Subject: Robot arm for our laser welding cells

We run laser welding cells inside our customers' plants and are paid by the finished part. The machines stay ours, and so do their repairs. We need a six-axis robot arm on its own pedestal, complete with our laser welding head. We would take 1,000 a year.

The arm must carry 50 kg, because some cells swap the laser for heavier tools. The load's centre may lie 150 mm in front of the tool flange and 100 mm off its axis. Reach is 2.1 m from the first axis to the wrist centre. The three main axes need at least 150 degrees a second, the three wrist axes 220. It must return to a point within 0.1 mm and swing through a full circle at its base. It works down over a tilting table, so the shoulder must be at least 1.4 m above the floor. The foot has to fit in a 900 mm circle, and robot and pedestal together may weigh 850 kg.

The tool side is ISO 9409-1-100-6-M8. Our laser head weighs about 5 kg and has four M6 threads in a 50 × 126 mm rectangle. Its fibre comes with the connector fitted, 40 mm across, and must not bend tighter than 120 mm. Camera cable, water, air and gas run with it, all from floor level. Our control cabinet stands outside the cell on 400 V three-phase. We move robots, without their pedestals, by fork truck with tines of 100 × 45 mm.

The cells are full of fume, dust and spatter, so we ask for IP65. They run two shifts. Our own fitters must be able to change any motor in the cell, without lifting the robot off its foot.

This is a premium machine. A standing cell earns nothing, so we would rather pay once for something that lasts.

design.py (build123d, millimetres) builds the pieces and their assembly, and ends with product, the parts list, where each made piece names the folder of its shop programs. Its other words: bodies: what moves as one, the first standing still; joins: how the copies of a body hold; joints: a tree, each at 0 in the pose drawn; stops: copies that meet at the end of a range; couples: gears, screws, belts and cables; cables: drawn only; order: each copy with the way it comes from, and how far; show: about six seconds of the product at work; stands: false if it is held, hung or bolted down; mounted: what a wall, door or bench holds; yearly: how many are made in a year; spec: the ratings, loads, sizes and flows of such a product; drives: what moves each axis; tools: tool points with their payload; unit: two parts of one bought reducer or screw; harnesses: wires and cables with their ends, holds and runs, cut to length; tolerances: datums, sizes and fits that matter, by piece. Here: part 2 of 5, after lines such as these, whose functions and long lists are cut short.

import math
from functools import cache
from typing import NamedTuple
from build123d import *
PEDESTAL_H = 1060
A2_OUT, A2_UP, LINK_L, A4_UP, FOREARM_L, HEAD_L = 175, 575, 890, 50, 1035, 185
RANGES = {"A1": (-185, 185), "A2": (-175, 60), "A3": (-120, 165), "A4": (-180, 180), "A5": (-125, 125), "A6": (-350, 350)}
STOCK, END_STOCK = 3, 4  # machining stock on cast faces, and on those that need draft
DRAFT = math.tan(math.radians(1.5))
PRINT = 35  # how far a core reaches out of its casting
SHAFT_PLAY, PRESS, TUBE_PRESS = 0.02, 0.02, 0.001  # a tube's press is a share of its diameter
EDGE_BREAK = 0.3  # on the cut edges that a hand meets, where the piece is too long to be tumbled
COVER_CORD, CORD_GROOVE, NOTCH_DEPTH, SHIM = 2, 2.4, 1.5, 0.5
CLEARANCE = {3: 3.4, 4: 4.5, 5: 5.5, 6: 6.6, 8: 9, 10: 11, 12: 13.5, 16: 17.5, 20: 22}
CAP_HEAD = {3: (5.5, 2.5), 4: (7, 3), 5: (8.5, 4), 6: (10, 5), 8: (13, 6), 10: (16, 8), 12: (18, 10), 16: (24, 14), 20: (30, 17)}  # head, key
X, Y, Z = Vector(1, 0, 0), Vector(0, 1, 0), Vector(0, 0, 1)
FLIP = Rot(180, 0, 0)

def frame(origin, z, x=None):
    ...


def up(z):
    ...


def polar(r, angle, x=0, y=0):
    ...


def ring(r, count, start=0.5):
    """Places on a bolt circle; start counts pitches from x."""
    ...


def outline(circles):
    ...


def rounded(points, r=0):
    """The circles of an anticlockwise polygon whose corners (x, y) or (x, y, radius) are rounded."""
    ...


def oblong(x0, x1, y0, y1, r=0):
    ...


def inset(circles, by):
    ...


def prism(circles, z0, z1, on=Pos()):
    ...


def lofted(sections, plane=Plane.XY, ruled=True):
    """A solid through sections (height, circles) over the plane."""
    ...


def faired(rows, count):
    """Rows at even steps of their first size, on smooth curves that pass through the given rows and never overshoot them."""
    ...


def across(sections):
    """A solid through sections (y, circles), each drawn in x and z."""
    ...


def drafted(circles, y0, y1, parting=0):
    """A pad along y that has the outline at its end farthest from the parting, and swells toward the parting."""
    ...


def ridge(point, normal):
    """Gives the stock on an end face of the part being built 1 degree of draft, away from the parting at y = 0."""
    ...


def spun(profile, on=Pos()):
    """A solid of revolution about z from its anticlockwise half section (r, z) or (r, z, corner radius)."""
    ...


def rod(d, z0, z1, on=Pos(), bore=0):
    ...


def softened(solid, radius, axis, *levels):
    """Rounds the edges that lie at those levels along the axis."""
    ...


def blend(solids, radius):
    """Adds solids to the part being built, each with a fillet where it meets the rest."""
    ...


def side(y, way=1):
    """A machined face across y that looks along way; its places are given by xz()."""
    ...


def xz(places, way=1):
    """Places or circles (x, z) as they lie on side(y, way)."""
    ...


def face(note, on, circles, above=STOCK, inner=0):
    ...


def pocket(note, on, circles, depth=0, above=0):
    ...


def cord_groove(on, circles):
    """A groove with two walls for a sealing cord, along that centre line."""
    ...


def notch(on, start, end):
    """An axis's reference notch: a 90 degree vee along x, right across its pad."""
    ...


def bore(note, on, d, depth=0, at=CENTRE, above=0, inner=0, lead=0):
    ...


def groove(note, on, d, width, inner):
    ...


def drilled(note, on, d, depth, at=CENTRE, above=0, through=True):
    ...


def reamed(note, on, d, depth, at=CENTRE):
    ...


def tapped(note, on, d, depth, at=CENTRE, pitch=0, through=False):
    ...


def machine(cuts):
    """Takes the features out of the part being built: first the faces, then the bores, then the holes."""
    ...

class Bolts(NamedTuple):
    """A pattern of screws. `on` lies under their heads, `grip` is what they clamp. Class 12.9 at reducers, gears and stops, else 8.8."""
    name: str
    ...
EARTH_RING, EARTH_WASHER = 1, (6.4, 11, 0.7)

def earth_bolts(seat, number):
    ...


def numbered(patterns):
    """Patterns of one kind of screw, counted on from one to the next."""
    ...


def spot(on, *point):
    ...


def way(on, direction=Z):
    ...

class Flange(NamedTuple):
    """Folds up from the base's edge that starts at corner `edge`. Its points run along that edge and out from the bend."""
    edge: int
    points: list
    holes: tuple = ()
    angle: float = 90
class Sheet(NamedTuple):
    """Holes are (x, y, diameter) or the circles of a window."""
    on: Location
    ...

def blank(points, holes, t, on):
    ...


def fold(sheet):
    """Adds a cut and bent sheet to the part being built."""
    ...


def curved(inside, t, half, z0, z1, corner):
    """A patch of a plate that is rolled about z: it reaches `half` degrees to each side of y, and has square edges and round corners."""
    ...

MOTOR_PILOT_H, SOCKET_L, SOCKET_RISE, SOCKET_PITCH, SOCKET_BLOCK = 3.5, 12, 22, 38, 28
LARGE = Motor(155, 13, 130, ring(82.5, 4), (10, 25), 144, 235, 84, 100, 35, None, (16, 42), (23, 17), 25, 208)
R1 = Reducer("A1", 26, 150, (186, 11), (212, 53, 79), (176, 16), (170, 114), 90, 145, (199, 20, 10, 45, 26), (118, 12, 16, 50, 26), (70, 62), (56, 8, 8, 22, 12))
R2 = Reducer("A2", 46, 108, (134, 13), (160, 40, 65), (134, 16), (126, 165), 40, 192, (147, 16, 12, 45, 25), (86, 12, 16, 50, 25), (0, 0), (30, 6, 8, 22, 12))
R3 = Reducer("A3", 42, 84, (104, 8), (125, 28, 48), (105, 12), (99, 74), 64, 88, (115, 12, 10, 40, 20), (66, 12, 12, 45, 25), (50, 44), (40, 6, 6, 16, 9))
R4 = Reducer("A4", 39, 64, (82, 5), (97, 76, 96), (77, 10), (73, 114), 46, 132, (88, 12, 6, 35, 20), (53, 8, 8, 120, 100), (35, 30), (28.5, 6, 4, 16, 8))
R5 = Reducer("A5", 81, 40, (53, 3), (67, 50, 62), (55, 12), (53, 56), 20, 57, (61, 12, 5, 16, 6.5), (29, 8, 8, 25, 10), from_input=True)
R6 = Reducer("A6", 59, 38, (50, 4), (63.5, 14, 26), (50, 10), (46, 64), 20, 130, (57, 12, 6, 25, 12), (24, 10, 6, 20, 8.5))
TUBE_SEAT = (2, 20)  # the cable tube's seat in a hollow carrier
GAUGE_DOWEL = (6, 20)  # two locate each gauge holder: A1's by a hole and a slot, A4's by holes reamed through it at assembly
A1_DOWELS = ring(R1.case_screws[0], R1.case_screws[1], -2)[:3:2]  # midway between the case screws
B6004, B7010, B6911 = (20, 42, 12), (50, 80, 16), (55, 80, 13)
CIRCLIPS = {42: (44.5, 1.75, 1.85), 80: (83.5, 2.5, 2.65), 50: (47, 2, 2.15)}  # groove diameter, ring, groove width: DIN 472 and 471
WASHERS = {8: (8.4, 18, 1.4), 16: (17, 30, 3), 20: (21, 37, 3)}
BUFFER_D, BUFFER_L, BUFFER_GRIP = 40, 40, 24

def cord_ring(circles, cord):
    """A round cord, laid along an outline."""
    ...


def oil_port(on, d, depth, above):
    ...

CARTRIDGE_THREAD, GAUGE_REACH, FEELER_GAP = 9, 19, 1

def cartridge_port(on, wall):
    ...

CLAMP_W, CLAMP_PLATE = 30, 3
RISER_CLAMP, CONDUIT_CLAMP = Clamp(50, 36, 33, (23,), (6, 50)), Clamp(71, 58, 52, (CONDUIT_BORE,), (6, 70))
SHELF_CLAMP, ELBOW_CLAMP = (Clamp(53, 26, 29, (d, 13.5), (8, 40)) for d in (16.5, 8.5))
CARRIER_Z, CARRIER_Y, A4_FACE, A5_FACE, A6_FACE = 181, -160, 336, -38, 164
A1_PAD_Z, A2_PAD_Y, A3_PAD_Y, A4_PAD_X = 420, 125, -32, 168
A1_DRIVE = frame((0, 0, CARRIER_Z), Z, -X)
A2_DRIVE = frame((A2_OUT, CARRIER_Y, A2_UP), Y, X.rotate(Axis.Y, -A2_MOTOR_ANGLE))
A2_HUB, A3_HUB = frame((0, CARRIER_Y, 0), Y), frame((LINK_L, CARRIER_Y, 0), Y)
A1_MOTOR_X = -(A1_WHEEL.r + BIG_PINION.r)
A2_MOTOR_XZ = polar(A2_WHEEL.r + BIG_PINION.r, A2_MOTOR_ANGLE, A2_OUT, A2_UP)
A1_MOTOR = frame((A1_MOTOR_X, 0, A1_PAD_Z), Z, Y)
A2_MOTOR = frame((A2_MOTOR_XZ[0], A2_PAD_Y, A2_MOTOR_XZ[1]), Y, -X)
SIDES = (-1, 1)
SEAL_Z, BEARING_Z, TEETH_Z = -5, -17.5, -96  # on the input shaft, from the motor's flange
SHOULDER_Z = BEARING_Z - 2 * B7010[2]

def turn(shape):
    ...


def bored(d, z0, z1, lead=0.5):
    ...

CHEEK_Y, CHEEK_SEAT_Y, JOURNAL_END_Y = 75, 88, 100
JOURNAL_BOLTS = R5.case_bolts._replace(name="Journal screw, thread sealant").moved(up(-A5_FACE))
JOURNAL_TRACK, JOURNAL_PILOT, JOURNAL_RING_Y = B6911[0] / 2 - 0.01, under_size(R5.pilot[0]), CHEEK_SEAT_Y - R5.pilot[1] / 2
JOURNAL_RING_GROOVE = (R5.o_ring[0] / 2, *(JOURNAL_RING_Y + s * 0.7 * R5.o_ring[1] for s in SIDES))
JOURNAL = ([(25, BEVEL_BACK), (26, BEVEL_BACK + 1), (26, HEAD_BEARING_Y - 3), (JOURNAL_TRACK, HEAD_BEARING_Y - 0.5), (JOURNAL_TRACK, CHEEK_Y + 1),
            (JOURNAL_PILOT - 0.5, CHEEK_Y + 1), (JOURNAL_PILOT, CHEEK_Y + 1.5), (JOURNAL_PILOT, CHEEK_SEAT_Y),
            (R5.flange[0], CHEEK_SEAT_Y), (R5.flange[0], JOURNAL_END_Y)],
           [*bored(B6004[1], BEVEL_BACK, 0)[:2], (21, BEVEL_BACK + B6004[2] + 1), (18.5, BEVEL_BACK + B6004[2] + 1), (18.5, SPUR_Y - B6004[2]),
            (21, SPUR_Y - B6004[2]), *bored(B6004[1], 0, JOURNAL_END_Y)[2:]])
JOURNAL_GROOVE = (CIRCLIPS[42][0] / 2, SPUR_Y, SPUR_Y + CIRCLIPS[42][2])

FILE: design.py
JOURNAL_CUTS = [JOURNAL_BOLTS.seats(JOURNAL_END_Y - CHEEK_SEAT_Y - JOURNAL_BOLTS.grip, 9.6), JOURNAL_BOLTS.holes()]


def make_journal():
    with BuildPart() as part:
        turn(JOURNAL)
        add([rod(2 * JOURNAL_GROOVE[0], *JOURNAL_GROOVE[1:]), rod(2 * JOURNAL_PILOT + 1, *JOURNAL_RING_GROOVE[1:], bore=R5.o_ring[0])], mode=Mode.SUBTRACT)
        machine(JOURNAL_CUTS)
    return part.part


# A cable tube is pressed into its carrier and turns in a shaft seal. Seal: outside, width, z of its mouth in the drive's frame.
TUBE_SEALS = {R1: (90, 10, 187), R3: (65, 8, 110), R4: (47, 7, 152)}


def tube_shape(r):
    outer, inner, end = round(r.tube[0] * (1 + TUBE_PRESS) / 2, 3), r.tube[1] / 2, TUBE_SEALS[r][2] + TUBE_SEALS[r][1] + 4
    return [(outer - 0.5, TUBE_SEAT[0]), (outer, TUBE_SEAT[0] + 1.5), (outer, end - 2), (outer - 0.7, end)], bored(2 * inner, TUBE_SEAT[0], end, 0.8)


def cable_tube(r):
    with BuildPart() as part:
        turn(tube_shape(r))
    return part.part


def make_a1_cable_tube():
    return cable_tube(R1)


def make_a3_cable_tube():
    return cable_tube(R3)


def make_a4_cable_tube():
    return cable_tube(R4)


def reducer_seat(r, drive, inner):
    """Pilot bore and threads for a reducer's case."""
    return [bore(f"{r.name} reducer pilot H7", drive * r.seat, 2 * r.pilot[0], r.pilot[1] + 2, inner=inner, lead=1), r.case_bolts.moved(drive).taps()]


def carrier_seat(r, on, depth, inner=0):
    """The seat and pilot for a reducer's carrier, in a cast recess."""
    floor = 2 * (r.carrier - STOCK)
    return [bore(f"{r.name} carrier seat", on, floor + 1, above=STOCK, inner=inner),
            bore(f"{r.name} carrier pilot H7", on * up(depth), 2 * r.carrier, depth, above=STOCK, inner=floor - 2, lead=0.8)]


def tube_seal_seat(r, drive, inner):
    d, width, z = TUBE_SEALS[r]
    on = drive * up(z) * FLIP
    return [bore(f"{r.name} seal face", on, d + 12, above=STOCK, inner=inner), bore(f"{r.name} tube seal seat H8", on, d, width, inner=inner, lead=0.8),
            bore(f"{r.name} tube passage", on * up(-width), r.tube[0] + 4, 18, above=width + STOCK, inner=inner)]


# The tool flange: ISO 9409-1-100-6-M8.
FLANGE_D, FLANGE_PILOT, FLANGE_RECESS, FLANGE_CIRCLE, FLANGE_PIN = 125, 63, 6, 50, 8
FLANGE_BACK = A6_FACE - HEAD_L
ADAPTER_T = 16
TOOL_BOLTS = Bolts("Tool screw, thread lock", up(ADAPTER_T - 8.5), ring(FLANGE_CIRCLE, 6), 8, 20, ADAPTER_T - 8.5)
FLANGE_BOLTS = R6.output_bolts.moved(up(FLANGE_BACK) * FLIP)
TOOL_FLANGE = ([(FLANGE_D / 2 - 0.5, FLANGE_BACK - 3), (FLANGE_D / 2, FLANGE_BACK - 2.5), (FLANGE_D / 2, -1), (FLANGE_D / 2 - 1, 0)],
               [(R6.carrier + 0.5, FLANGE_BACK - 3), (R6.carrier, FLANGE_BACK - 2.5), (R6.carrier, FLANGE_BACK), (12.5, FLANGE_BACK), (12.5, -FLANGE_RECESS),
                (FLANGE_PILOT / 2, -FLANGE_RECESS),
                *bored(FLANGE_PILOT, 0, 0)[2:]])
FLANGE_CUTS = [FLANGE_BOLTS.seats(-FLANGE_RECESS - FLANGE_BACK - FLANGE_BOLTS.grip, 11), FLANGE_BOLTS.holes(), TOOL_BOLTS.taps(),
               reamed("pin hole H7", Pos(), FLANGE_PIN, 9, [(FLANGE_CIRCLE, 0)]),
               pocket("A6 zero mark", Pos(), [(FLANGE_D / 2 + out, 0, 2.5) for out in (1.8, 6)], 6)]


def make_tool_flange():
    with BuildPart() as part:
        turn(TOOL_FLANGE)
        machine(FLANGE_CUTS)
    return part.part


# ---------------------------------------------------------------- base frame
BASE_R, BASE_TOP, BASE_ROOF, BASE_WALL = 195, 185, 152, 14
WAIST_R, WAIST_TOP, RECESSES = 166, 104, (0, 90, 270)
FOOT_ANGLES, FOOT_TIP, FOOT_HALF, FOOT_T, RIB_T = (45, 135, 225, 315), 283, 70, 25, 14
FOOT_PLACES = tuple(tuple(Vector(250, t).rotate(Axis.Z, a))[:2] for a in FOOT_ANGLES for t in (-28, 28))
BASE_BOLTS = Bolts("Base bolt", up(FOOT_T + 3), FOOT_PLACES, 20, 50, FOOT_T + 3, "ISO4017")
BASE_PINS, BASE_PIN, BASE_PIN_UP = [polar(250, a) for a in (45, 225)], (16, 36), 17
BOX_END, BOX_HALF, BOX_TOP, DECK_Z = -315, 125, 246, 181
STOP_X, STOP_Z, TOWER_FRONT, TOWER_Y = -274, 215, -240, 90
STOP_ROD = Bolts("A1 stop rod", side(BOX_HALF), xz([(STOP_X, STOP_Z)]), 20, 240, BOX_HALF + TOWER_Y)
HOOD_T, HOOD_EDGE, HOOD_HOLES = 1.9, -294, [(-304, 45), (-304, 130), (-304, 228)]
HOOD_BOLTS = numbered(Bolts("Hood screw", side(s * (BOX_HALF + HOOD_T), s), xz(HOOD_HOLES, s), 5, 10, HOOD_T) for s in SIDES)
BRIDGE_D, BRIDGE_L = 14, 56
BASE_BRIDGE, BASE_RUNGS = Pos(-200, 0, 50), (15, -75)  # the bridge that the harnesses are tied to
A1_GAUGE_R, A1_GAUGE_ANGLE = 223, 207
A1_GAUGE = Rot(0, 0, A1_GAUGE_ANGLE) * Pos(A1_GAUGE_R, 0, CARRIER_Z + R1.flange[1])
A1_TRACK = A1_GAUGE * up(-GAUGE_REACH)
BASE_EARTH = earth_bolts(frame((BOX_END, 0, 205), -X), 1)


def upright(circles, z0, z1, on=Pos()):
    """A pad with the outline at its top, and draft down to z0."""
    return lofted([(z0, inset(circles, (z0 - z1) * DRAFT)), (z1, circles)]).moved(on)


def tie_bridge(on, span, rungs, d=BRIDGE_D):
    """Two cast bars across a cable way, and a rung between them for each harness; the cables run along x. Thinner bars keep the same top."""
    on = on * up((BRIDGE_D - d) / 2)
    bars = [rod(d, -span, span, on * frame((s * BRIDGE_L / 2, 0, 0), Y)) for s in SIDES]
    return [*bars, *(rod(d - 2, -BRIDGE_L / 2, BRIDGE_L / 2, on * frame((0, y, 0), X)) for y in rungs)]


def foot_rib(t, high):
    """A rib beside a foot's bolts, t from the foot's middle."""
    def section(z, tip):
        half = RIB_T / 2 + (high - z) * DRAFT * 0.7
        return z, oblong(150, tip, t - half, t + half, 5)
    reach = [(FOOT_T - 2, 268), (high * 0.55, 244), (high * 0.85, 216), (high, 200)] if high < BASE_TOP - 20 else [(FOOT_T - 2, 268), (70, 232), (high, 208)]
    return lofted([section(z, tip) for z, tip in reach])


@cache
def base_skin():
    with BuildPart() as part:
        add(spun([(0, -STOCK), (BASE_R + 5, -STOCK), (BASE_R, BASE_TOP + STOCK, 6), (R1.carrier - STOCK, BASE_TOP + STOCK),
                  (R1.carrier - STOCK - 1, CARRIER_Z + STOCK), (0, CARRIER_Z + STOCK)]))
        for angle in FOOT_ANGLES:
            inward = 1 if angle in (135, 315) else -1
            blend([upright(oblong(150, FOOT_TIP, -FOOT_HALF, FOOT_HALF, 24), -STOCK, FOOT_T + 2, Rot(0, 0, angle))], 6)
            add([foot_rib(s * inward * (FOOT_HALF - 10), high).rotate(Axis.Z, angle) for s, high in ((1, BASE_TOP - 7), (-1, WAIST_TOP + 6))])
        add(softened(upright(oblong(BOX_END - 10, -140, 8 - BOX_HALF, BOX_HALF - 8, 6), -STOCK, DECK_Z), 2, Z, DECK_Z))
        add([upright(oblong(BOX_END - 11, TOWER_FRONT, *sorted((s * TOWER_Y, s * (BOX_HALF + 2))), 6), -STOCK, BOX_TOP) for s in SIDES])
        add(upright(oblong(BOX_END - 9, STOP_X - 24, -TOWER_Y - 9, TOWER_Y + 9, 3), DECK_Z - 10, BOX_TOP - 1))
        add(upright([(0, 0, 10)], DECK_Z - 2 - A1_TRACK.position.Z, 2, A1_TRACK))
        split(bisect_by=Plane.YZ.offset(BOX_END - STOCK))
    return part.part


def recess(angle, wall=0):
    """The waist between two feet, or the wall round it, whose cheeks are thicker so that the feet feed it."""
    section = rounded([(WAIST_R + 2, -PRINT - 1), (BASE_R + 41, -PRINT - 1), (BASE_R + 36, WAIST_TOP + 12), (WAIST_R, WAIST_TOP - 12, 16)])
    x, y, cheek = (159, 54, wall + 4) if wall else (100, 34, 0)
    sector = upright(inset(rounded([(x, -y), (260, -92), (260, 92), (x, y)], 4), -cheek), -PRINT if wall else -STOCK, WAIST_TOP + 30, Rot(0, 0, angle))
    return Solid.revolve(Plane.XZ * Face(outline(inset(section, -wall))), 90, Axis.Z).rotate(Axis.Z, angle - 45) & sector


@cache
def base_rooms():
    """The inside with the cable way to the rear, and the three recesses between the feet."""
    inside, under = BASE_R - BASE_WALL, CARRIER_Z - BASE_WALL - 1
    with BuildPart() as room:
        add(spun([(0, -PRINT), (inside + 3, -PRINT), (inside + 4, -STOCK), (inside, under, 12), (146, under, 5), (138, BASE_ROOF, 5), (98, BASE_ROOF, 5),
                  (90, under, 5), (27, under), (26, BASE_TOP + PRINT), (0, BASE_TOP + PRINT)]))
        add([recess(angle, BASE_WALL) for angle in RECESSES], mode=Mode.SUBTRACT)
        add(prism(oblong(21 - BOX_HALF, BOX_HALF - 21, BASE_WALL, under - 2, 16), BOX_END - 10, -150, Plane.YZ.location))
        add(tie_bridge(BASE_BRIDGE, BOX_HALF, BASE_RUNGS), mode=Mode.SUBTRACT)
    return [room.part, *map(recess, RECESSES)]


BASE_CUTS = [
    face("mounting face", FLIP, oblong(BOX_END - 15, 255, -255, 255, 40)),
    R1.output_bolts.moved(A1_DRIVE).seats(STOCK, 28),
    reamed("locating pin hole H7", FLIP, BASE_PIN[0], BASE_PIN_UP + 1, [(x, -y) for x, y in BASE_PINS[:1]]),
    pocket("locating pin slot", FLIP, [(*polar(1.5 * s, -FOOT_ANGLES[0], BASE_PINS[1][0], -BASE_PINS[1][1]), BASE_PIN[0] / 2 + 0.01) for s in SIDES], BASE_PIN_UP + 1),
    face("top face", up(BASE_TOP), [(0, 0, BASE_R + 2)], inner=2 * R1.carrier - 10),
    *carrier_seat(R1, A1_DRIVE, BASE_TOP - CARRIER_Z, 50),
    bore("cable passage", up(CARRIER_Z), R1.tube[1] + 4, BASE_WALL + 2, inner=50, lead=1),
    R1.output_bolts.moved(A1_DRIVE).back_holes(STOCK),
    BASE_BOLTS._replace(on=up(FOOT_T)).seats(STOCK, 39),
    BASE_BOLTS.back_holes(),
    bore("gauge track", A1_TRACK, 24, above=2), notch(A1_TRACK, -12, 12),
    face("hood face", frame((BOX_END, 0, 0), -X), oblong(-BOX_HALF - 12, BOX_HALF + 12, -BOX_TOP - 3, 6, 3)),
    BASE_EARTH.taps(),
    *(pocket("hood seat", side(s * BOX_HALF, s), xz(oblong(BOX_END - 14, HOOD_EDGE + 4, -16, BOX_TOP + 12, 10), s), above=9) for s in SIDES),
    *(bore("stop rod seat", side(s * BOX_HALF, s), 33, at=xz([(STOP_X, STOP_Z)], s), above=4) for s in SIDES),
    *(bolts.taps() for bolts in HOOD_BOLTS),
    drilled("stop rod hole", STOP_ROD.on, STOP_ROD.d + 0.5, BOX_HALF - TOWER_Y + 2, STOP_ROD.at),
    tapped("stop rod thread", side(-BOX_HALF, -1), STOP_ROD.d, BOX_HALF - TOWER_Y + 2, xz([(STOP_X, STOP_Z)], -1), through=True),
]


def casting(skin, rooms, cuts):
    with BuildPart() as part:
        add(skin)
        add(rooms, mode=Mode.SUBTRACT)
        machine(cuts)
    return part.part


def make_base():
    return casting(base_skin(), base_rooms(), BASE_CUTS)


# The hood over the base's rear carries the motor socket, the data socket and the earth stud. It is a guard: each socket has a sealed back. All three
HOOD_BOTTOM, HOOD_TOP, HOOD_BEND = Vector(-390, 0, 20), Vector(-348, 0, BOX_TOP + 4), 2
HOOD_UP = (HOOD_TOP - HOOD_BOTTOM).normalized()
HOOD_LEAN, HOOD_L = HOOD_UP.get_angle(Z), round((HOOD_TOP - HOOD_BOTTOM).length) - 6
HOOD_ON = frame(HOOD_BOTTOM + HOOD_UP * 3, Y.cross(HOOD_UP), Y)
MOTOR_SOCKET, DATA_SOCKET, EARTH_STUD = (15, 78), (-85, 78), (-85, 150)
SOCKET_BACK, DATA_BACK = 40, 30
SOCKET_WINDOW, SOCKET_HOLES = (112, 36), [(MOTOR_SOCKET[0] + x, MOTOR_SOCKET[1] + y) for x in (-65, 65) for y in (-16, 16)]  # size 24 B


def hood_cheek(s):
    """A side of the hood, with its holes over the base's threads."""
    def flat(x, z):
        _, along, out = spot(HOOD_ON.inverse(), x, 0, z)
        return along if s > 0 else HOOD_L - along, out - HOOD_T - HOOD_BEND
    corners = [(*flat(HOOD_EDGE, z), 3) for z in (HOOD_BOTTOM.Z + 3, HOOD_TOP.Z - 4)]
    return Flange(2 if s > 0 else 6, corners[::s], tuple((*flat(*p), CLEARANCE[5]) for p in HOOD_HOLES))


HOOD_HALF, HOOD_RELIEF, HOOD_LAP = BOX_HALF - HOOD_BEND, 3, 4.5
HOOD_IN = HOOD_HALF - HOOD_RELIEF
HOOD = Sheet(HOOD_ON, HOOD_T, [(-HOOD_IN, 0), (HOOD_IN, 0), (HOOD_HALF, 0), (HOOD_HALF, HOOD_L), (HOOD_IN, HOOD_L), (-HOOD_IN, HOOD_L), (-HOOD_HALF, HOOD_L),
                               (-HOOD_HALF, 0)],
             (oblong(*(MOTOR_SOCKET[k] + s * SOCKET_WINDOW[k] / 2 for k in (0, 1) for s in SIDES), 3), (*DATA_SOCKET, 20.5),
              (*EARTH_STUD, CLEARANCE[8]), *((*p, CLEARANCE[4]) for p in SOCKET_HOLES)),
             (hood_cheek(1), hood_cheek(-1), Flange(0, [(0, 69, 2), (2 * HOOD_IN, 69, 2)], angle=90 + HOOD_LEAN),
              Flange(4, [(0, 4, 0.5), (-HOOD_LAP, 8, 1), (-HOOD_LAP, 42, 2), (2 * HOOD_IN + HOOD_LAP, 42, 2), (2 * HOOD_IN + HOOD_LAP, 8, 1), (2 * HOOD_IN, 4, 0.5)],
                     angle=90 - HOOD_LEAN)), HOOD_BEND)
SOCKET_BOLTS = Bolts("Socket screw", HOOD_ON * up(HOOD_T), tuple(SOCKET_HOLES), 4, 12, HOOD_T)
SOCKET_THREADS = SOCKET_BOLTS.moved((HOOD_ON * Pos(*MOTOR_SOCKET)).inverse()).taps(through=12)
EARTH_BOLT = Bolts("Earth stud", HOOD_ON * up(HOOD_T + WASHERS[8][2] + EARTH_RING), (EARTH_STUD,), 8, 30, HOOD_T)


def break_cut_edges(t):
    """Chamfers the edges between the broad faces of the part being built and its cut faces, which are t wide; screw holes stay square."""
    cut = [f for f in faces() if 2 * f.area < t * sum(e.length for e in f.edges()) + 0.01]
    broad = {e for f in faces() if f not in cut for e in f.edges()}
    chamfer([e for f in cut for e in f.edges() if e in broad and not e.is_closed], EDGE_BREAK)


def sheet_part(sheet, cuts=(), brushed=False):
    with BuildPart() as part:
        fold(sheet)
        if brushed:
            break_cut_edges(sheet.t)
        machine(cuts)
    return part.part


def make_hood():
    return sheet_part(HOOD)


def make_motor_socket():
    """A heavy-duty bulkhead housing, size 24 B, with its modules, and a potted back shell with a gland."""
    with BuildPart() as part:
        add([prism(oblong(-70, 70, -22, 22, 4), -12, 0), prism(oblong(-60, 60, -21, 21, 4), -29, -12)])
        add([prism(oblong(-55, 55, -17, 17, 3), 0, SOCKET_BACK - 14), rod(32, SOCKET_BACK - 14, SOCKET_BACK)])
        add(prism(oblong(-55, 55, -17.5, 17.5, 2), -29, -16), mode=Mode.SUBTRACT)
        machine([SOCKET_THREADS])
    return part.part


def make_data_socket():
    with BuildPart() as part:
        add([rod(30, -4, 0), rod(23, -22, -4), rod(20, 0, 12), rod(16, 12, DATA_BACK)])
        add(rod(19, -22, -8), mode=Mode.SUBTRACT)
    return part.part


@cache
def make_nut(d, flats, high):
    with BuildPart() as part:
        add(prism(rounded(ring(flats / math.sqrt(3), 6, 0)), 0, high))
        add(rod(d, 0, high), mode=Mode.SUBTRACT)
    return part.part


# A1 turns more than once round, so its stop trails: the dog pushes a slider along a rod against one of two buffers.
# The stops of A1 to A3 protect the machine, not people: they hold their drives' peak torque and a hit at teaching speed, and are renewed after a faster one.
# At working speed the ranges are kept by the cabinet's safe axis monitoring (ISO 10218-1, 5.12.3). The slider
DOG_T, DOG_TIP, DOG_HALF = 12.7, 252, 18
A1_CASE = R1.case_bolts.moved(A1_DRIVE)
DOG_PLACES = tuple(p for p in A1_CASE.at if p[0] < -0.85 * R1.case_screws[0])
DOG_BOLTS = Bolts("Dog screw", A1_CASE.on * up(DOG_T), DOG_PLACES, 10, 55, A1_CASE.grip + DOG_T)
A1_GAUGE_BOLTS = DOG_BOLTS._replace(name="A1 gauge screw", at=A1_CASE.at[-2:])
A1_CASE_PLAIN = A1_CASE._replace(at=tuple(p for p in A1_CASE.at if p not in DOG_PLACES + A1_GAUGE_BOLTS.at))
DOG_INNER, DOG_OUTER = R1.body[0] + 4, R1.flange[0] + 4
DOG = Sheet(A1_CASE.on, DOG_T, [(*polar(DOG_INNER, 149), 4), (*polar(DOG_OUTER, 149), 8), (*polar(DOG_OUTER, 164), 60), (-220, DOG_HALF, 6), (-DOG_TIP, DOG_HALF, 3),
                                (-DOG_TIP, -DOG_HALF, 3), (-220, -DOG_HALF, 6), (*polar(DOG_OUTER, 196), 60), (*polar(DOG_OUTER, 211), 8),
                                (*polar(DOG_INNER, 211), 4), *((*polar(DOG_INNER, angle), 60) for angle in (195, 180, 165))],
            tuple((*p, CLEARANCE[10]) for p in DOG_PLACES))
A1_HOLDER = Sheet(A1_CASE.on, DOG_T, [(*polar(r, 180 - A1_GAUGE_ANGLE + angle), corner) for r, angle, corner in (
    (DOG_INNER, -12, 4), (DOG_OUTER - 4, -12, 8), (A1_GAUGE_R + 10, -3, 10), (A1_GAUGE_R + 10, 4, 10), (DOG_OUTER - 4, 30, 8), (DOG_INNER, 30, 4),
    (DOG_INNER, 16, 60), (DOG_INNER, 2, 60))], tuple((*p, CLEARANCE[10]) for p in A1_GAUGE_BOLTS.at))
A1_SLOT_WAY = (Vector(A1_DOWELS[1]) - Vector(A1_DOWELS[0])).normalized()
A1_HOLDER_CUTS = [cartridge_port(A1_GAUGE, DOG_T), reamed("dowel hole H7", A1_GAUGE_BOLTS.on, GAUGE_DOWEL[0], DOG_T + 1, A1_DOWELS[:1]),
                  pocket("dowel slot", A1_GAUGE_BOLTS.on, [(*tuple(Vector(A1_DOWELS[1]) + A1_SLOT_WAY * s)[:2], GAUGE_DOWEL[0] / 2 + 0.01) for s in SIDES], DOG_T + 0.5)]
SLIDER_L, SLIDER_NOSE, SLIDER_BUFFER = 40, 16, (19.6, 44, 16)
SLIDER_TRAVEL = TOWER_Y - 2 - SLIDER_BUFFER[2] - SLIDER_L / 2
SLIDER_ON = frame((STOP_X, SLIDER_L / 2, STOP_Z), Y, -X)
SLIDER = rounded([(-18, DECK_Z + 2 - STOP_Z), (18, DECK_Z + 2 - STOP_Z), (18, 22), (-38, 22), (-38, -16)], 3)
SLIDER_CUTS = [drilled("rod hole", Pos(), STOP_ROD.d + 0.5, SLIDER_L),
               *(pocket("nose flank", on, oblong(-56, -18, -46, 46, 10), (SLIDER_L - SLIDER_NOSE) / 2) for on in (Pos(), up(-SLIDER_L) * FLIP))]


def make_stop_dog():
    return sheet_part(DOG)


def make_a1_gauge_holder():
    return sheet_part(A1_HOLDER, A1_HOLDER_CUTS)


def milled(circles, t, cuts):
    """A plate under z = 0."""
    with BuildPart() as part:
        add(prism(circles, -t, 0))
        machine(cuts)
    return part.part


def make_stop_slider():
    return milled(SLIDER, SLIDER_L, SLIDER_CUTS)


# ---------------------------------------------------------------- pedestal
FLOOR_D, FLOOR_OPENING, FLOOR_T, ANCHORS = 800, 480, 19.05, ring(355, 8, 0)
TUBE_D, TUBE_WALL = 559, 9.53  # rolled from plate, with its seam on the far side
TOP_D, TOP_OPENING, TOP_RAW, TOP_T = 572, 220, 25.4, 25
RIM_BREAK = 0.5  # the chamfer on the torch-cut edges of both plates
FLOOR_FLANGE = Sheet(Pos(), FLOOR_T, [(0, 0, FLOOR_D / 2)], ((0, 0, FLOOR_OPENING),))
FLOOR_CUTS = [drilled("anchor holes", up(FLOOR_T), CLEARANCE[20], FLOOR_T, ANCHORS)]
TOP_PLATE = Sheet(up(-TOP_T), TOP_RAW, [(0, 0, TOP_D / 2)], ((0, 0, TOP_OPENING),))
TOP_CUTS = [face("robot seat", Pos(), TOP_PLATE.points, TOP_RAW - TOP_T), BASE_BOLTS.taps(through=TOP_T),
            reamed("locating pin holes H7", Pos(), BASE_PIN[0], TOP_T + 1, BASE_PINS)]
TUBE_L = PEDESTAL_H - TOP_T - FLOOR_T
LINES_D, LINES_HOLE, LINES_Z = 22, 50, 180  # the laser supply comes in through the far side; the hole passes the fibre's connector
LINES_INLET = frame((0, TUBE_D / 2, LINES_Z), Y)
LINES_GROMMET = (LINES_D, LINES_HOLE, 58, 11.2)
# A hand hole over the inlet, 200 wide: through it and the top plate's opening the lines are led up into A1, and checked. Hole and cover
HAND_HALF, HAND_Z, HAND_CORNER = 21, (440, 900), 40  # degrees to each side; from, to
HAND_COVER_T, HAND_LAP, HAND_LAP_ANGLE, HAND_COVER_CORNER = 3.04, 24, 5, 16
HAND_COVER = (TUBE_D / 2, HAND_COVER_T, HAND_HALF + HAND_LAP_ANGLE, HAND_Z[0] - HAND_LAP, HAND_Z[1] + HAND_LAP, HAND_COVER_CORNER)
HAND_SCREWS = {s * (HAND_HALF + HAND_LAP_ANGLE / 2): (HAND_Z[0] + HAND_CORNER, sum(HAND_Z) / 2, HAND_Z[1] - HAND_CORNER) for s in SIDES} | {
    0: (HAND_Z[0] - HAND_LAP / 2, HAND_Z[1] + HAND_LAP / 2)}  # their heights, at each angle from y
HAND_BOLTS = numbered(Bolts("Pedestal cover screw", Rot(0, 0, angle) * frame((0, TUBE_D / 2 + HAND_COVER_T, 0), Y, Z), tuple((z, 0) for z in heights), 6, 12, HAND_COVER_T)
                      for angle, heights in HAND_SCREWS.items())
# A bar across the tube keeps the lines on A1 from here up
LINE_GUIDE_Z, LINE_GUIDE_T, LINE_GUIDE_HALF = 470, 3.04, (15, 48)  # its half width at the ends and in the middle
LINE_GUIDE_END = math.sqrt((TUBE_D / 2 - TUBE_WALL) ** 2 - LINE_GUIDE_HALF[0] ** 2)
LINE_GUIDE = Sheet(up(LINE_GUIDE_Z - LINE_GUIDE_T), LINE_GUIDE_T, [(s * x, s * y, r) for s in SIDES for x, y, r in (
    (LINE_GUIDE_END, LINE_GUIDE_HALF[0], 0), (0, LINE_GUIDE_HALF[1], 200), (-LINE_GUIDE_END, LINE_GUIDE_HALF[0], 0))], ((0, 0, LINES_HOLE),))
GUIDE_GROMMET = (40, LINES_HOLE, 58, LINE_GUIDE_T)
TUBE_CUTS = [drilled("supply hole", up(-FLOOR_T) * LINES_INLET, LINES_HOLE, TUBE_WALL + 2),
             *(bolts.moved(up(-FLOOR_T)).taps(through=TUBE_WALL) for bolts in HAND_BOLTS)]


def chamfered_ring(sheet, cuts):
    """A round plate with its rim and its opening chamfered on both faces."""
    with BuildPart() as part:
        fold(sheet)
        machine(cuts)
        chamfer([e for e in edges().filter_by(GeomType.CIRCLE) if math.hypot(e.arc_center.X, e.arc_center.Y) < 1e-3], RIM_BREAK)
    return part.part


def make_floor_flange():
    return chamfered_ring(FLOOR_FLANGE, FLOOR_CUTS)


def make_pedestal_tube():
    with BuildPart() as part:
        add(rod(TUBE_D, 0, TUBE_L, bore=TUBE_D - 2 * TUBE_WALL))
        add(curved(TUBE_D / 2 - TUBE_WALL - 1, TUBE_WALL + 2, HAND_HALF, *(z - FLOOR_T for z in HAND_Z), HAND_CORNER), mode=Mode.SUBTRACT)
        machine(TUBE_CUTS)
    return part.part


def make_pedestal_cover():
    with BuildPart() as part:
        add(curved(*HAND_COVER))
        break_cut_edges(HAND_COVER_T)
        machine([bolts.holes() for bolts in HAND_BOLTS])
    return part.part


def make_line_guide():
    return sheet_part(LINE_GUIDE)


def make_top_plate():
    return chamfered_ring(TOP_PLATE, TOP_CUTS)


@cache
def make_anchor():
    """What stands above the floor of an M20 chemical anchor."""
    with BuildPart() as part:
        add(spun([(0, 0), (10, 0), (10, 54), (9, 55), (0, 55)]))
    return part.part


# ---------------------------------------------------------------- rotating column
DRUM_Z, DRUM_TOP, DRUM_ROOF, DRUM_R, DRUM_STOCK = CARRIER_Z + R1.flange[2], 378, 366, R1.flange[0] + 1, 6
BARREL_R, BARREL_Y, FACET_Y, FACE_Y = 160, CARRIER_Y + R2.flange[2], 80, 121
BARREL = [(82, 350, 12), (132, 354, 12), (A2_OUT, A2_UP, BARREL_R), (30, 400, -40)]
BARREL_FACE = [(106, 452, 6), (116, 458, 10), (170, 615, 111), (70, 505, -30)]
A2_PAD = oblong(*(c + s * 87 for c in A2_MOTOR_XZ for s in SIDES), 26)
TOWER_HALF, TOWER_EAVES = 82, 388
TOWER = rounded([(A1_MOTOR_X - 56, 304, 20), (A1_MOTOR_X + 80, 304), (A1_MOTOR_X + 82, A1_PAD_Z + 2), (A1_MOTOR_X - 82, A1_PAD_Z + 2),
                 (A1_MOTOR_X - 82, TOWER_EAVES + 6), (A1_MOTOR_X - 58, TOWER_EAVES - 6, 12)], 5)
TOWER_RELIEF, TOWER_RELIEF_HALF = oblong(50, 66, 350, 392, 7), 125  # cores out the tower round the A1 input bearings: its section, and degrees each way
A2_LUG, A3_LUG, LUG_HALF = 205, 180, 48  # the stop lugs' distances from their axes
A2_BUFFERS = [polar(A2_LUG, -end - s * 21, A2_OUT, A2_UP) for end, s in zip(RANGES["A2"], SIDES)]
A2_BUFFER_BOLTS = Bolts("A2 buffer screw", side(BARREL_Y - BUFFER_GRIP, -1), xz(A2_BUFFERS, -1), 16, 45, BUFFER_GRIP)
A2_TRACK_R, A2_GAUGE_Y = BARREL_R + 3, -82
A2_TRACK = frame((A2_OUT, A2_GAUGE_Y, A2_UP + A2_TRACK_R), Z, Y)
FORK_X, FORK_Y, FORK_Z, FORK_PITCH, FORK_T = -12, 216, 293, 150, 7.94
FORK_PLACES = [(FORK_X + s * FORK_PITCH / 2, FORK_Z) for s in SIDES]

FORK_BOLTS = numbered(Bolts("Fork pocket bolt, thread lock", side(s * (FORK_Y + FORK_T + 3), s), xz(FORK_PLACES, s), 16, 35, FORK_T + 3, "ISO4017") for s in SIDES)
BRACKET_T, BRACKET_HOLES = 7.94, [(A1_MOTOR_X + x, 404) for x in (-30, 30)]
BRACKET_BOLTS = numbered(Bolts("Bracket screw, thread lock", side(s * (TOWER_HALF + BRACKET_T), s), xz(BRACKET_HOLES, s), 8, 20, BRACKET_T) for s in SIDES)
LARGE_BOLTS = numbered(LARGE.bolts("Large motor screw").moved(motor) for motor in (A1_MOTOR, A2_MOTOR))
A2_PLUGS = [frame((x, y, z), Y) for x, y, z in ((181, FACE_Y - 5, 700), (181, FACE_Y - 5, 644), (175, 104, 462))]
A1_FILL, A2_DRAIN = Pos(-95, -135, DRUM_TOP - 4), frame((125, -87, 402), -Y)
COLUMN_EARTH_SEAT = frame((112, FACE_Y - 1.5, 541), Y)
COLUMN_EARTH = earth_bolts(COLUMN_EARTH_SEAT, 2)


@cache
def column_skin():
    head = across([(BARREL_Y + 5, inset(BARREL, 0.3)), (0, inset(BARREL, -2)), (FACET_Y, BARREL), (FACE_Y, BARREL_FACE)])
    with BuildPart() as part:
        add(spun([(0, DRUM_Z - DRUM_STOCK - 1), (DRUM_R, DRUM_Z - DRUM_STOCK - 1), (DRUM_R, DRUM_Z + 30, 60), (DRUM_R - 12, DRUM_TOP - 2, 14), (0, DRUM_TOP + 9)]))
        ridge((0, 0, DRUM_Z - DRUM_STOCK), -Z)
        blend([head], 14)
        add(rod(2 * BARREL_R - 2, -STOCK, 10, frame((A2_OUT, BARREL_Y, A2_UP), Y)))
        blend([softened(drafted(A2_PAD, -12, A2_PAD_Y + STOCK), 10, Y, -12)], 5)
        add(drafted(TOWER, -TOWER_HALF - 2, TOWER_HALF + 2))
        blend([drafted([(*FORK_PLACES[0], 22), (*FORK_PLACES[1], 22)], -FORK_Y - STOCK, FORK_Y + STOCK)], 5)
        add([drafted([(*place, 24), (*root, 40)], BARREL_Y - 2, 14) for place, root in zip(A2_BUFFERS, ((62, 530), (178, 440)))])
        add(drafted(oblong(A2_OUT - 8, A2_OUT + 8, A2_UP + BARREL_R - 6, A2_UP + A2_TRACK_R + 1, 2), BARREL_Y + 2, 0))
    return part.part


def input_bore(motor):
    """The cored way from a motor's pad to its gear."""
    return spun([(0, TEETH_Z - 10), (40, TEETH_Z - 10, 6), (42, SHOULDER_Z - 9, 4), (31, SHOULDER_Z - 9), (29.5, PRINT), (0, PRINT)], motor)


@cache
def column_rooms():
    """The oil chambers of A1 and A2."""
    with BuildPart() as lower:
        add(spun([(0, DRUM_Z - PRINT), (R1.tail[0] + 2.5, DRUM_Z - PRINT), (R1.tail[0] + 2.5, DRUM_Z + 38, 8), (DRUM_R - 21, DRUM_Z + 54, 10),
                  (DRUM_R - 27, DRUM_ROOF, 10),
                  (32, DRUM_ROOF), (32, DRUM_TOP + PRINT), (0, DRUM_TOP + PRINT)]))
        add([input_bore(A1_MOTOR), softened(prism(oblong(A1_MOTOR_X - 43, -150, -68, 68, 16), 319, 360), 6, Z, 319, 360)])
        add(Solid.revolve(Plane.XZ * Face(outline(TOWER_RELIEF)), 2 * TOWER_RELIEF_HALF, Axis.Z).moved(Pos(A1_MOTOR_X, 0) * Rot(0, 0, -TOWER_RELIEF_HALF)))
        add(rod(34, -14, 0, A1_FILL, bore=12), mode=Mode.SUBTRACT)
    with BuildPart() as upper:
        add(across([(BARREL_Y - PRINT, [(A2_OUT, A2_UP, 128.5)]), (BARREL_Y, [(A2_OUT, A2_UP, 129.5)]), (0, [(A2_OUT, A2_UP, 132)]), (66, [(A2_OUT, A2_UP, 140)]),
                    (FACE_Y - 16, [(172, 612, 96)])]))
        add(softened(drafted([(100, 400, 14), (150, 400, 14), (A2_OUT, A2_UP, BARREL_R - 16)], BARREL_Y + 36, FACET_Y - 8), 8, Y, BARREL_Y + 36))
        add(softened(drafted(inset(A2_PAD, 15), 4, 64), 8, Y, 4, 64))
        add(Solid.make_cylinder(56, 70, Plane(A2_MOTOR * up(SHOULDER_Z - 9))), mode=Mode.SUBTRACT)
        add([rod(26, -26, 0, A2_MOTOR * Pos(*p)) for p in LARGE.screws] + [rod(22, -22, 0, COLUMN_EARTH_SEAT)], mode=Mode.SUBTRACT)
        add(input_bore(A2_MOTOR))
    return [lower.part, upper.part]


def input_seat(name, motor):
    groove_d, _, width = CIRCLIPS[80]
    return [bore(f"{name} motor pilot H7", motor, LARGE.pilot, MOTOR_PILOT_H + 0.5, inner=58, lead=0.8),
            bore(f"{name} bearing seat H7", motor * up(-4), B7010[1], -SHOULDER_Z - 4, inner=58, lead=1),
            bore(f"{name} pinion passage", motor * up(SHOULDER_Z), 72, 10, inner=58),
            groove(f"{name} circlip groove", motor * up(BEARING_Z + width), groove_d, width, B7010[1])]


A1_FILL_SEAT, A1_FILL_THREAD = oil_port(A1_FILL, 18, 14, 7)
COLUMN_CUTS = [
    face("A1 case face", A1_DRIVE * R1.seat, [(0, 0, DRUM_R + 12)], DRUM_STOCK, 2 * R1.tail[0]),
    *reducer_seat(R1, A1_DRIVE, 2 * R1.tail[0] + 4),
    *tube_seal_seat(R1, A1_DRIVE, 62),
    face("A1 motor pad", A1_MOTOR, oblong(-88, 88, -88, 88, 3), 5),
    *input_seat("A1", A1_MOTOR),
    face("A2 motor pad", side(A2_PAD_Y), xz(inset(A2_PAD, -2))),
    *input_seat("A2", A2_MOTOR),
    *(bolts.taps() for bolts in LARGE_BOLTS),
    *(cut for plug, depth, above in zip(A2_PLUGS, (20, 20, 30), (6, 6, 18)) for cut in oil_port(plug, 18, depth, above)),
    face("A2 case face", A2_DRIVE * R2.seat, [(0, 0, BARREL_R + 1)], inner=252),
    *reducer_seat(R2, A2_DRIVE, 256),
    pocket("buffer seat", side(BARREL_Y, -1), [(*A2_BUFFERS[0], 36), (40, 528, 50)], above=2),
    pocket("buffer seat", side(BARREL_Y, -1), [(*A2_BUFFERS[1], 25.5), (178, 440, 43)], above=2),
    A2_BUFFER_BOLTS.taps(),
    pocket("gauge track", A2_TRACK, oblong(-22, 94, -14, 14, 10), above=4), notch(A2_TRACK, -14, 84),
    *(pocket("fork pocket pad", side(s * FORK_Y, s), xz([(*p, 26) for p in FORK_PLACES], s), above=STOCK) for s in SIDES),
    A1_FILL_SEAT, *oil_port(A2_DRAIN, 18, 30, 10),
    bore("earth seat", COLUMN_EARTH_SEAT, 18, above=3), COLUMN_EARTH.taps(),
    *(pocket("bracket pad", side(s * TOWER_HALF, s), xz(oblong(A1_MOTOR_X - 96, A1_MOTOR_X + 96, TOWER_EAVES + 2, A1_PAD_Z + 14, 10), s), above=2) for s in SIDES),
    *(bolts.taps() for bolts in (*FORK_BOLTS, *BRACKET_BOLTS)),
]


def make_column():
    return casting(column_skin(), column_rooms(), [*COLUMN_CUTS, A1_FILL_THREAD])


@cache
def make_buffer():
    """A polyurethane stop buffer."""
    with BuildPart() as part:
        add(spun([(8.25, 0), (BUFFER_D / 2, 0), (BUFFER_D / 2, BUFFER_L, 3), (12.5, BUFFER_L), (12.5, BUFFER_GRIP), (8.25, BUFFER_GRIP)]))
    return part.part


# Fork pockets: a box tube welded to a plate. The far one
FORK_L, FORK_TUBE, FORK_TOP, FORK_BOTTOM = 314, (127, 76.2, 4.76, 9.5), 390, 267
FORK_ONS = [frame((FORK_X, s * FORK_Y, 0), Y * s, X * -s) for s in SIDES]
FORK_PLATE = Sheet(Pos(), FORK_T, [(-FORK_L / 2, FORK_BOTTOM, 4), (FORK_L / 2, FORK_BOTTOM, 4), (FORK_L / 2, FORK_TOP - 2, 4), (-FORK_L / 2, FORK_TOP - 2, 4)],
                   (*((s * FORK_PITCH / 2, FORK_Z, CLEARANCE[16]) for s in SIDES), (0, FORK_BOTTOM + 14, 10)))


@cache
def make_fork_plate():
    return sheet_part(FORK_PLATE, brushed=True)


@cache
def make_fork_tube():
    w, h, wall, r = FORK_TUBE
    section = oblong(-h / 2, h / 2, -w / 2, w / 2, r)
    with BuildPart() as part:
        add(prism(section, -FORK_L / 2, FORK_L / 2, Plane.YZ.location))
        add(prism(inset(section, wall), -FORK_L / 2, FORK_L / 2, Plane.YZ.location), mode=Mode.SUBTRACT)
        break_cut_edges(wall)
    return part.part


# The resolver box hangs on a bracket beside the A1 motor; the bracket's tab carries the motor harness's clamp over A1.
RDC_W, RDC_H, RDC_D, RDC_WALL = 124, 118, 68, 6
RDC_XZ = (-45, 454)
RDC_ON = frame((RDC_XZ[0], TOWER_HALF + BRACKET_T, RDC_XZ[1]), Y, -Z)
RDC = oblong(-RDC_W / 2, RDC_W / 2, -RDC_H / 2, RDC_H / 2, 9)
LID_T, BOARD_Z, BOARD_T, BOARD_W, BOARD_H = 3.04, 13, 1.6, 104, 80
LID_BOLTS = Bolts("Lid screw", up(RDC_D + LID_T), tuple((x * (RDC_W / 2 - 8), y * (RDC_H / 2 - 8)) for x in SIDES for y in SIDES), 4, 12, LID_T)
BOARD_BOLTS = Bolts("Board screw", up(BOARD_Z + BOARD_T), tuple((x * (BOARD_W / 2 - 5), y * (BOARD_H / 2 - 5)) for x in SIDES for y in SIDES), 3, 8, BOARD_T)
RDC_BOLTS = Bolts("Resolver box screw", up(-BRACKET_T) * FLIP, LID_BOLTS.at, 5, 16, BRACKET_T)
RDC_ENTRY, RDC_ENTRY_D = frame((-RDC_W / 2 + 3, 15, 42), -X), 30
RDC_GROMMET = (16.5, RDC_ENTRY_D + 1.8, 38, 4)  # its neck is squeezed by an eighth
TAB_X, TAB_Z, TAB_L, BRACKET_BEND, RISER_Y = 26, 445, 82, 12, 15
LOOP_X, LOOP_Y, LOOP_Z = -62, -150, 430  # the twin clamp on the shelf where the A2 loops start
SUPPLY_X = LOOP_X + (SHELF_CLAMP.length + CONDUIT_CLAMP.length) / 2 + 1
RISER_CLAMP_ON, SHELF_CLAMP_ON, CONDUIT_CLAMP_ON = frame((TAB_X, RISER_Y, TAB_Z), -X, -Y), Pos(LOOP_X, LOOP_Y, LOOP_Z), Pos(SUPPLY_X, LOOP_Y, LOOP_Z)
SHELF_CLAMP_BOLTS = SHELF_CLAMP.bolts("Twin clamp", SHELF_CLAMP_ON)
RISER_CLAMP_BOLTS, CONDUIT_CLAMP_BOLTS = RISER_CLAMP.bolts("Riser clamp", RISER_CLAMP_ON), CONDUIT_CLAMP.bolts("Conduit clamp", CONDUIT_CLAMP_ON)
BOX_BRACKET = Sheet(frame((0, TOWER_HALF + BRACKET_T, 0), -Y), BRACKET_T,
                    [(A1_MOTOR_X - 45, 392, 4), (TAB_X - BRACKET_BEND, 392), (TAB_X - BRACKET_BEND, TAB_Z - CLAMP_W / 2),
                     (TAB_X - BRACKET_BEND, TAB_Z + CLAMP_W / 2), (TAB_X - 20, TAB_Z + CLAMP_W / 2), (TAB_X - 20, TAB_Z + 23), (TAB_X - 4, TAB_Z + 23),
                     (TAB_X - 4, 517, 6), (-105, 517, 6), (-105, 417, 6), (A1_MOTOR_X - 45, 417, 4)],
                    tuple((*p, CLEARANCE[8]) for p in BRACKET_HOLES),
                    (Flange(2, [(0, TAB_L, 4), (CLAMP_W, TAB_L, 4)]),), BRACKET_BEND)
BOX_BRACKET_CUTS = [RDC_BOLTS.moved(RDC_ON).back_holes(), RISER_CLAMP_BOLTS.taps(through=BRACKET_T)]
SHELF_X, SHELF_Z = (LOOP_X - SHELF_CLAMP.length / 2 - 2, SUPPLY_X + CONDUIT_CLAMP.length / 2 + 2), LOOP_Z - BRACKET_T - BRACKET_BEND
SHELF_L = -LOOP_Y + CLAMP_W / 2 - TOWER_HALF - BRACKET_T - BRACKET_BEND
LOOP_BRACKET = Sheet(frame((0, -TOWER_HALF, 0), -Y), BRACKET_T,
                     [(A1_MOTOR_X - 45, 392, 4), (-104, 392, 4), (-98, 385, 4), (SHELF_X[1], 385, 4), (SHELF_X[1], SHELF_Z), (SHELF_X[0], SHELF_Z),
                      (SHELF_X[0], SHELF_Z - 2), (SHELF_X[0] - 10, SHELF_Z - 2, 4), (SHELF_X[0] - 20, 417, 4), (A1_MOTOR_X - 45, 417, 4)],
                     tuple((*p, CLEARANCE[8]) for p in BRACKET_HOLES), (Flange(4, [(0, SHELF_L, 4), (SHELF_X[1] - SHELF_X[0], SHELF_L, 4)]),), BRACKET_BEND)
LOOP_BRACKET_CUTS = [bolts.taps(through=BRACKET_T) for bolts in (SHELF_CLAMP_BOLTS, CONDUIT_CLAMP_BOLTS)]
RDC_LID = Sheet(up(RDC_D), LID_T, [(x * RDC_W / 2, y * RDC_H / 2, 9) for x, y in ((-1, -1), (1, -1), (1, 1), (-1, 1))],
                tuple((*p, CLEARANCE[4]) for p in LID_BOLTS.at))
RDC_NOTCH, (RDC_X, RDC_Y) = 10, (RDC_W / 2 - RDC_WALL, RDC_H / 2 - RDC_WALL)
RDC_ROOM = rounded([p for x, y, order in ((-1, -1, 1), (1, -1, -1), (1, 1, 1), (-1, 1, -1))
                    for p in [(x * RDC_X, y * (RDC_Y - RDC_NOTCH), 3), (x * (RDC_X - RDC_NOTCH), y * (RDC_Y - RDC_NOTCH), 6),
                              (x * (RDC_X - RDC_NOTCH), y * RDC_Y, 3)][::order]])
RDC_CORD = inset(RDC_ROOM, -RDC_WALL / 2)
RDC_CUTS = [face("back", FLIP, inset(RDC, -3), 2), RDC_BOLTS.taps(), face("rim", up(RDC_D), inset(RDC, -1), 2),
            cord_groove(up(RDC_D), RDC_CORD), LID_BOLTS.taps(),
            bore("board seats", up(BOARD_Z), 11, at=BOARD_BOLTS.at, above=2),
            bore("grommet seat", RDC_ENTRY, 40, above=5), bore("cable entry", RDC_ENTRY, RDC_ENTRY_D, 6)]


@cache
def resolver_box_skin():
    top, lean = RDC_D + 2, (RDC_D + 4) * DRAFT
    with BuildPart() as part:
        add(lofted([(-2, inset(RDC, -lean)), (top, RDC)]))
        add(lofted([(RDC_WALL, inset(RDC_ROOM, lean)), (top, RDC_ROOM)]), mode=Mode.SUBTRACT)
        add([spun([(0, 2), (5.5, 2), (4.5, BOARD_Z + 2), (0, BOARD_Z + 2)], Pos(*p)) for p in BOARD_BOLTS.at])
    return part.part


def make_resolver_box():
    return casting(resolver_box_skin(), [], [*RDC_CUTS, BOARD_BOLTS.taps()])


def make_lid_seal():
    return cord_ring(RDC_CORD, COVER_CORD)


def make_resolver_lid():
    return sheet_part(RDC_LID)


def make_box_bracket():
    return sheet_part(BOX_BRACKET, BOX_BRACKET_CUTS)


def make_loop_bracket():
    return sheet_part(LOOP_BRACKET, LOOP_BRACKET_CUTS)


def resolver_nets(axis):
    """The pins of an axis's plug: excitation, sine, cosine, the winding's PT1000 and two for screens."""
    group = "AB"[axis > 3]
    return [f"EXC{group}+", f"EXC{group}-", f"SIN{axis}", "VMID", f"COS{axis}", "VMID", f"TEMP{axis}", "GND", "GND", "GND"]


DATA_NETS = ["+24V", "GND", "RX+", "RX-", "TX+", "TX-", "GND"]  # the last is the screen


def make_resolver_board():
    with BuildPart() as part:
        add(blank([(x * BOARD_W / 2, y * BOARD_H / 2) for x, y in ((-1, -1), (1, -1), (1, 1), (-1, 1))], [(*p, 3.2) for p in BOARD_BOLTS.at], BOARD_T, Pos()))
    return part.part


@cache
def make_grommet(bore_d, hole, d, wall):
    with BuildPart() as part:
        add(spun([(bore_d / 2, -wall - 3, 1), (d / 2, -wall - 3, 2), (d / 2, -wall), (hole / 2, -wall), (hole / 2, 0), (d / 2, 0), (d / 2, 4, 3),
                  (bore_d / 2, 4, 1)]))
    return part.part


# ---------------------------------------------------------------- link arm
LINK_PARTING, LINK_NEAR, LINK_FAR, LINK_FLOOR, LINK_WALL = -200, CARRIER_Y + 5, -290, -187, 11
LINK_ROWS = [(0, 118), (220, 103), (540, 85), (770, 85), (LINK_L, 90)]  # x, half width
LINK_HUBS = [(0, 135, 116), (LINK_L, 112, 93)]  # x, outside and inside radius
HATCH_X, HATCH_R = 380, (60, 42)
LINK_BRIDGE, LINK_RUNGS, LINK_BRIDGE_D = frame((HATCH_X, -203, 0), -Y), (-16, 16), 10  # its bars are thinner than the wall that feeds them
HUB_COVER_T = 3.04
LINK_WINDOWS = [*LINK_HUBS, (HATCH_X, *HATCH_R)]
COVER_ONS = [side(LINK_FAR, -1) * Pos(x, 0) for x, _, _ in LINK_WINDOWS]
HUB_COVER_BOLTS = numbered(Bolts("Link cover screw", on * up(HUB_COVER_T), ring((outer + inner) / 2, count), 6, 12, HUB_COVER_T)
                           for on, (_, outer, inner), count in zip(COVER_ONS, LINK_WINDOWS, (8, 6, 4)))
LINK_SEATS = ((R2, A2_HUB), (R3, A3_HUB))
LINK_GATE, GATE_D = (-LINK_HUBS[0][1] - 3, LINK_PARTING, 0), 28  # the stub of the runner, ground flat
CLAMP_PADS, CLAMP_PAD_Y = (510, 570), LINK_FAR - 4  # for the supply hose's clamp
LINK_EARTH = earth_bolts(R3.output_bolts.moved(A3_HUB).on * Pos(12, -40), 3)  # under the elbow cover
LINK_GROMMET = (42, 50, 62, HUB_COVER_T)
A3_TRACK_R, A3_GAUGE_Y, POST_EDGE, POST_WALL = R3.flange[0] + 3, -108, 8, 15
A2_GAUGE, A3_GAUGE = frame((A2_TRACK_R + GAUGE_REACH, A2_GAUGE_Y, 0), X), frame((LINK_L - A3_TRACK_R - GAUGE_REACH, A3_GAUGE_Y, 0), -X)
LUGS = [(A2_LUG, BARREL_Y - 13, A2_GAUGE), (LINK_L - A3_LUG, CARRIER_Y + R3.flange[2] - 15, A3_GAUGE)]  # x, y of the tip, and the cartridge beside it


def link_section(half, wall=0):
    edge, back = 21.5, 24
    return inset([(LINK_FAR + 5 + back, 46 - half, back), (LINK_PARTING, edge - half, edge), (LINK_NEAR - 48, -12, 40), (LINK_PARTING, half - edge, edge),
                  (LINK_FAR + 5 + back, half - 46, back)], wall)


def stop_lug(x, tip):
    """A waisted lug with a striking face at each end."""
    waisted = [(x - 16, -LUG_HALF + 8, 8), (x + 16, -LUG_HALF + 8, 8), (x + 42, 0, -30), (x + 16, LUG_HALF - 8, 8), (x - 16, LUG_HALF - 8, 8), (x - 42, 0, -30)]
    return softened(drafted(waisted, LINK_PARTING, tip, LINK_PARTING), 4, Y, tip)


def gauge_post(lug, tip, gauge):
    """The post for a cartridge, and the web that ties it to the stop lug."""
    (x, y, _), out = gauge.position, way(gauge)[0]
    return [drafted(oblong(*sorted((x - out * POST_WALL, end)), -half, half, 3), LINK_FLOOR + 12, top, LINK_PARTING)
            for end, half, top in ((x + out * 2, 10, y + POST_EDGE), (lug, 6, tip - 8))]


def gauge_seat(gauge):
    (x, y, _), out = gauge.position, way(gauge)[0]
    return pocket("gauge cartridge seat", side(y + POST_EDGE), xz(oblong(*sorted((x, x + out * 20)), -24, 24, 8.5)), 2 * POST_EDGE + 1)


@cache
def link_arm_skin():
    with BuildPart() as part:
        add(lofted([(x, link_section(half)) for x, half in faired(LINK_ROWS, 9)], Plane.YZ, False))
        for x, r, _ in LINK_HUBS:
            add(spun([(0, LINK_FAR - STOCK), (r - 1, LINK_FAR - STOCK), (r + 2, LINK_PARTING), (r + 1, LINK_NEAR + STOCK, 10), (0, LINK_NEAR + STOCK)],
                     frame((x, 0, 0), Y)))
        add([spun([(0, -STOCK), (r.carrier - STOCK - 1, -STOCK), (r.carrier - STOCK, -20), (0, -20)][::-1], hub * FLIP) for r, hub in LINK_SEATS],
            mode=Mode.SUBTRACT)
        blend([drafted([(HATCH_X, 0, HATCH_R[0])], LINK_FAR - STOCK, LINK_FAR + 25, LINK_PARTING),
               *(drafted([(x, 0, 13)], CLAMP_PAD_Y, LINK_FAR + 12, LINK_PARTING) for x in CLAMP_PADS)], 5)
        add(rod(GATE_D, -8, 0, frame(LINK_GATE, -X)))
        blend([stop_lug(x, tip) for x, tip, _ in LUGS], 5)
        add([solid for lug in LUGS for solid in gauge_post(*lug)])
    return part.part


@cache
def link_arm_rooms():
    with BuildPart() as room:
        add(lofted([(x, link_section(half, LINK_WALL)) for x, half in faired(LINK_ROWS, 9)], Plane.YZ, False))
        add([Solid.make_cylinder(r - 8, 200, Plane((x, -350, 0), z_dir=Y)) for x, _, r in LINK_HUBS], mode=Mode.SUBTRACT)
        for x, _, r in LINK_WINDOWS:
            floor = LINK_FLOOR if r > HATCH_R[1] else LINK_FAR + 40
            add(spun([(0, LINK_FAR - PRINT), (r - 1, LINK_FAR - PRINT), (r + 1, floor, 8), (0, floor)], frame((x, 0, 0), Y)))
        add(tie_bridge(LINK_BRIDGE, 120, LINK_RUNGS, LINK_BRIDGE_D), mode=Mode.SUBTRACT)
    return [room.part]


def hub_cuts(r, hub, outer):
    bolts = r.output_bolts.moved(hub)
    return [face(f"{r.name} hub face", hub * up(LINK_NEAR - CARRIER_Y), [(0, 0, outer + 3)], inner=2 * r.carrier - 10), *carrier_seat(r, hub, LINK_NEAR - CARRIER_Y),
            bore(f"{r.name} screw seat", bolts.on, 2 * r.output_screws[0] + CAP_HEAD[bolts.d][0] + 2, above=STOCK)]


LINK_CUTS = [
    *(cut for (r, hub), (_, outer, _) in zip(LINK_SEATS, LINK_HUBS) for cut in hub_cuts(r, hub, outer)),
    bore("cable passage", A3_HUB, R3.tube[1] + 4, CARRIER_Y - LINK_FLOOR + 1, lead=1),
    *(face("cover seat", on, [(0, 0, outer + 2)], inner=2 * inner - 6) for on, (_, outer, inner) in zip(COVER_ONS, LINK_WINDOWS)),
    gauge_seat(A2_GAUGE), gauge_seat(A3_GAUGE),
]
LINK_HOLES = [*(r.output_bolts.moved(hub).back_holes() for r, hub in LINK_SEATS), *(bolts.taps() for bolts in (*HUB_COVER_BOLTS, LINK_EARTH)),
              tapped("hose clamp threads", side(CLAMP_PAD_Y, -1), 8, 14, xz([(x, 0) for x in CLAMP_PADS], -1)),
              *(cartridge_port(gauge, POST_WALL + 1) for gauge in (A2_GAUGE, A3_GAUGE))]


def make_link_arm():
    return casting(link_arm_skin(), link_arm_rooms(), [*LINK_CUTS, *LINK_HOLES])


def link_cover(k):
    return Sheet(Pos(), HUB_COVER_T, [(0, 0, LINK_WINDOWS[k][1] - 1)], tuple((*p, CLEARANCE[6]) for p in HUB_COVER_BOLTS[k].at))


def half_cover(r, hole, gap=0.2):
    """The shoulder's cover is two like halves that close round the harnesses' slit grommet."""
    points = [(r, gap), (r, r, r - 0.5), (-r, r, r - 0.5), (-r, gap), (-hole, gap), (-hole, hole, hole - 0.3), (hole, hole, hole - 0.3), (hole, gap)]
    return Sheet(Pos(), HUB_COVER_T, points, tuple((x, y, CLEARANCE[6]) for x, y in HUB_COVER_BOLTS[0].at if y > 0))


SHOULDER_COVER, ELBOW_COVER, HATCH_COVER = half_cover(LINK_HUBS[0][1] - 1, LINK_GROMMET[1] / 2), link_cover(1), link_cover(2)


@cache
def make_shoulder_cover():
    return sheet_part(SHOULDER_COVER)


def make_elbow_cover():
    return sheet_part(ELBOW_COVER)


def make_hatch_cover():
    return sheet_part(HATCH_COVER)
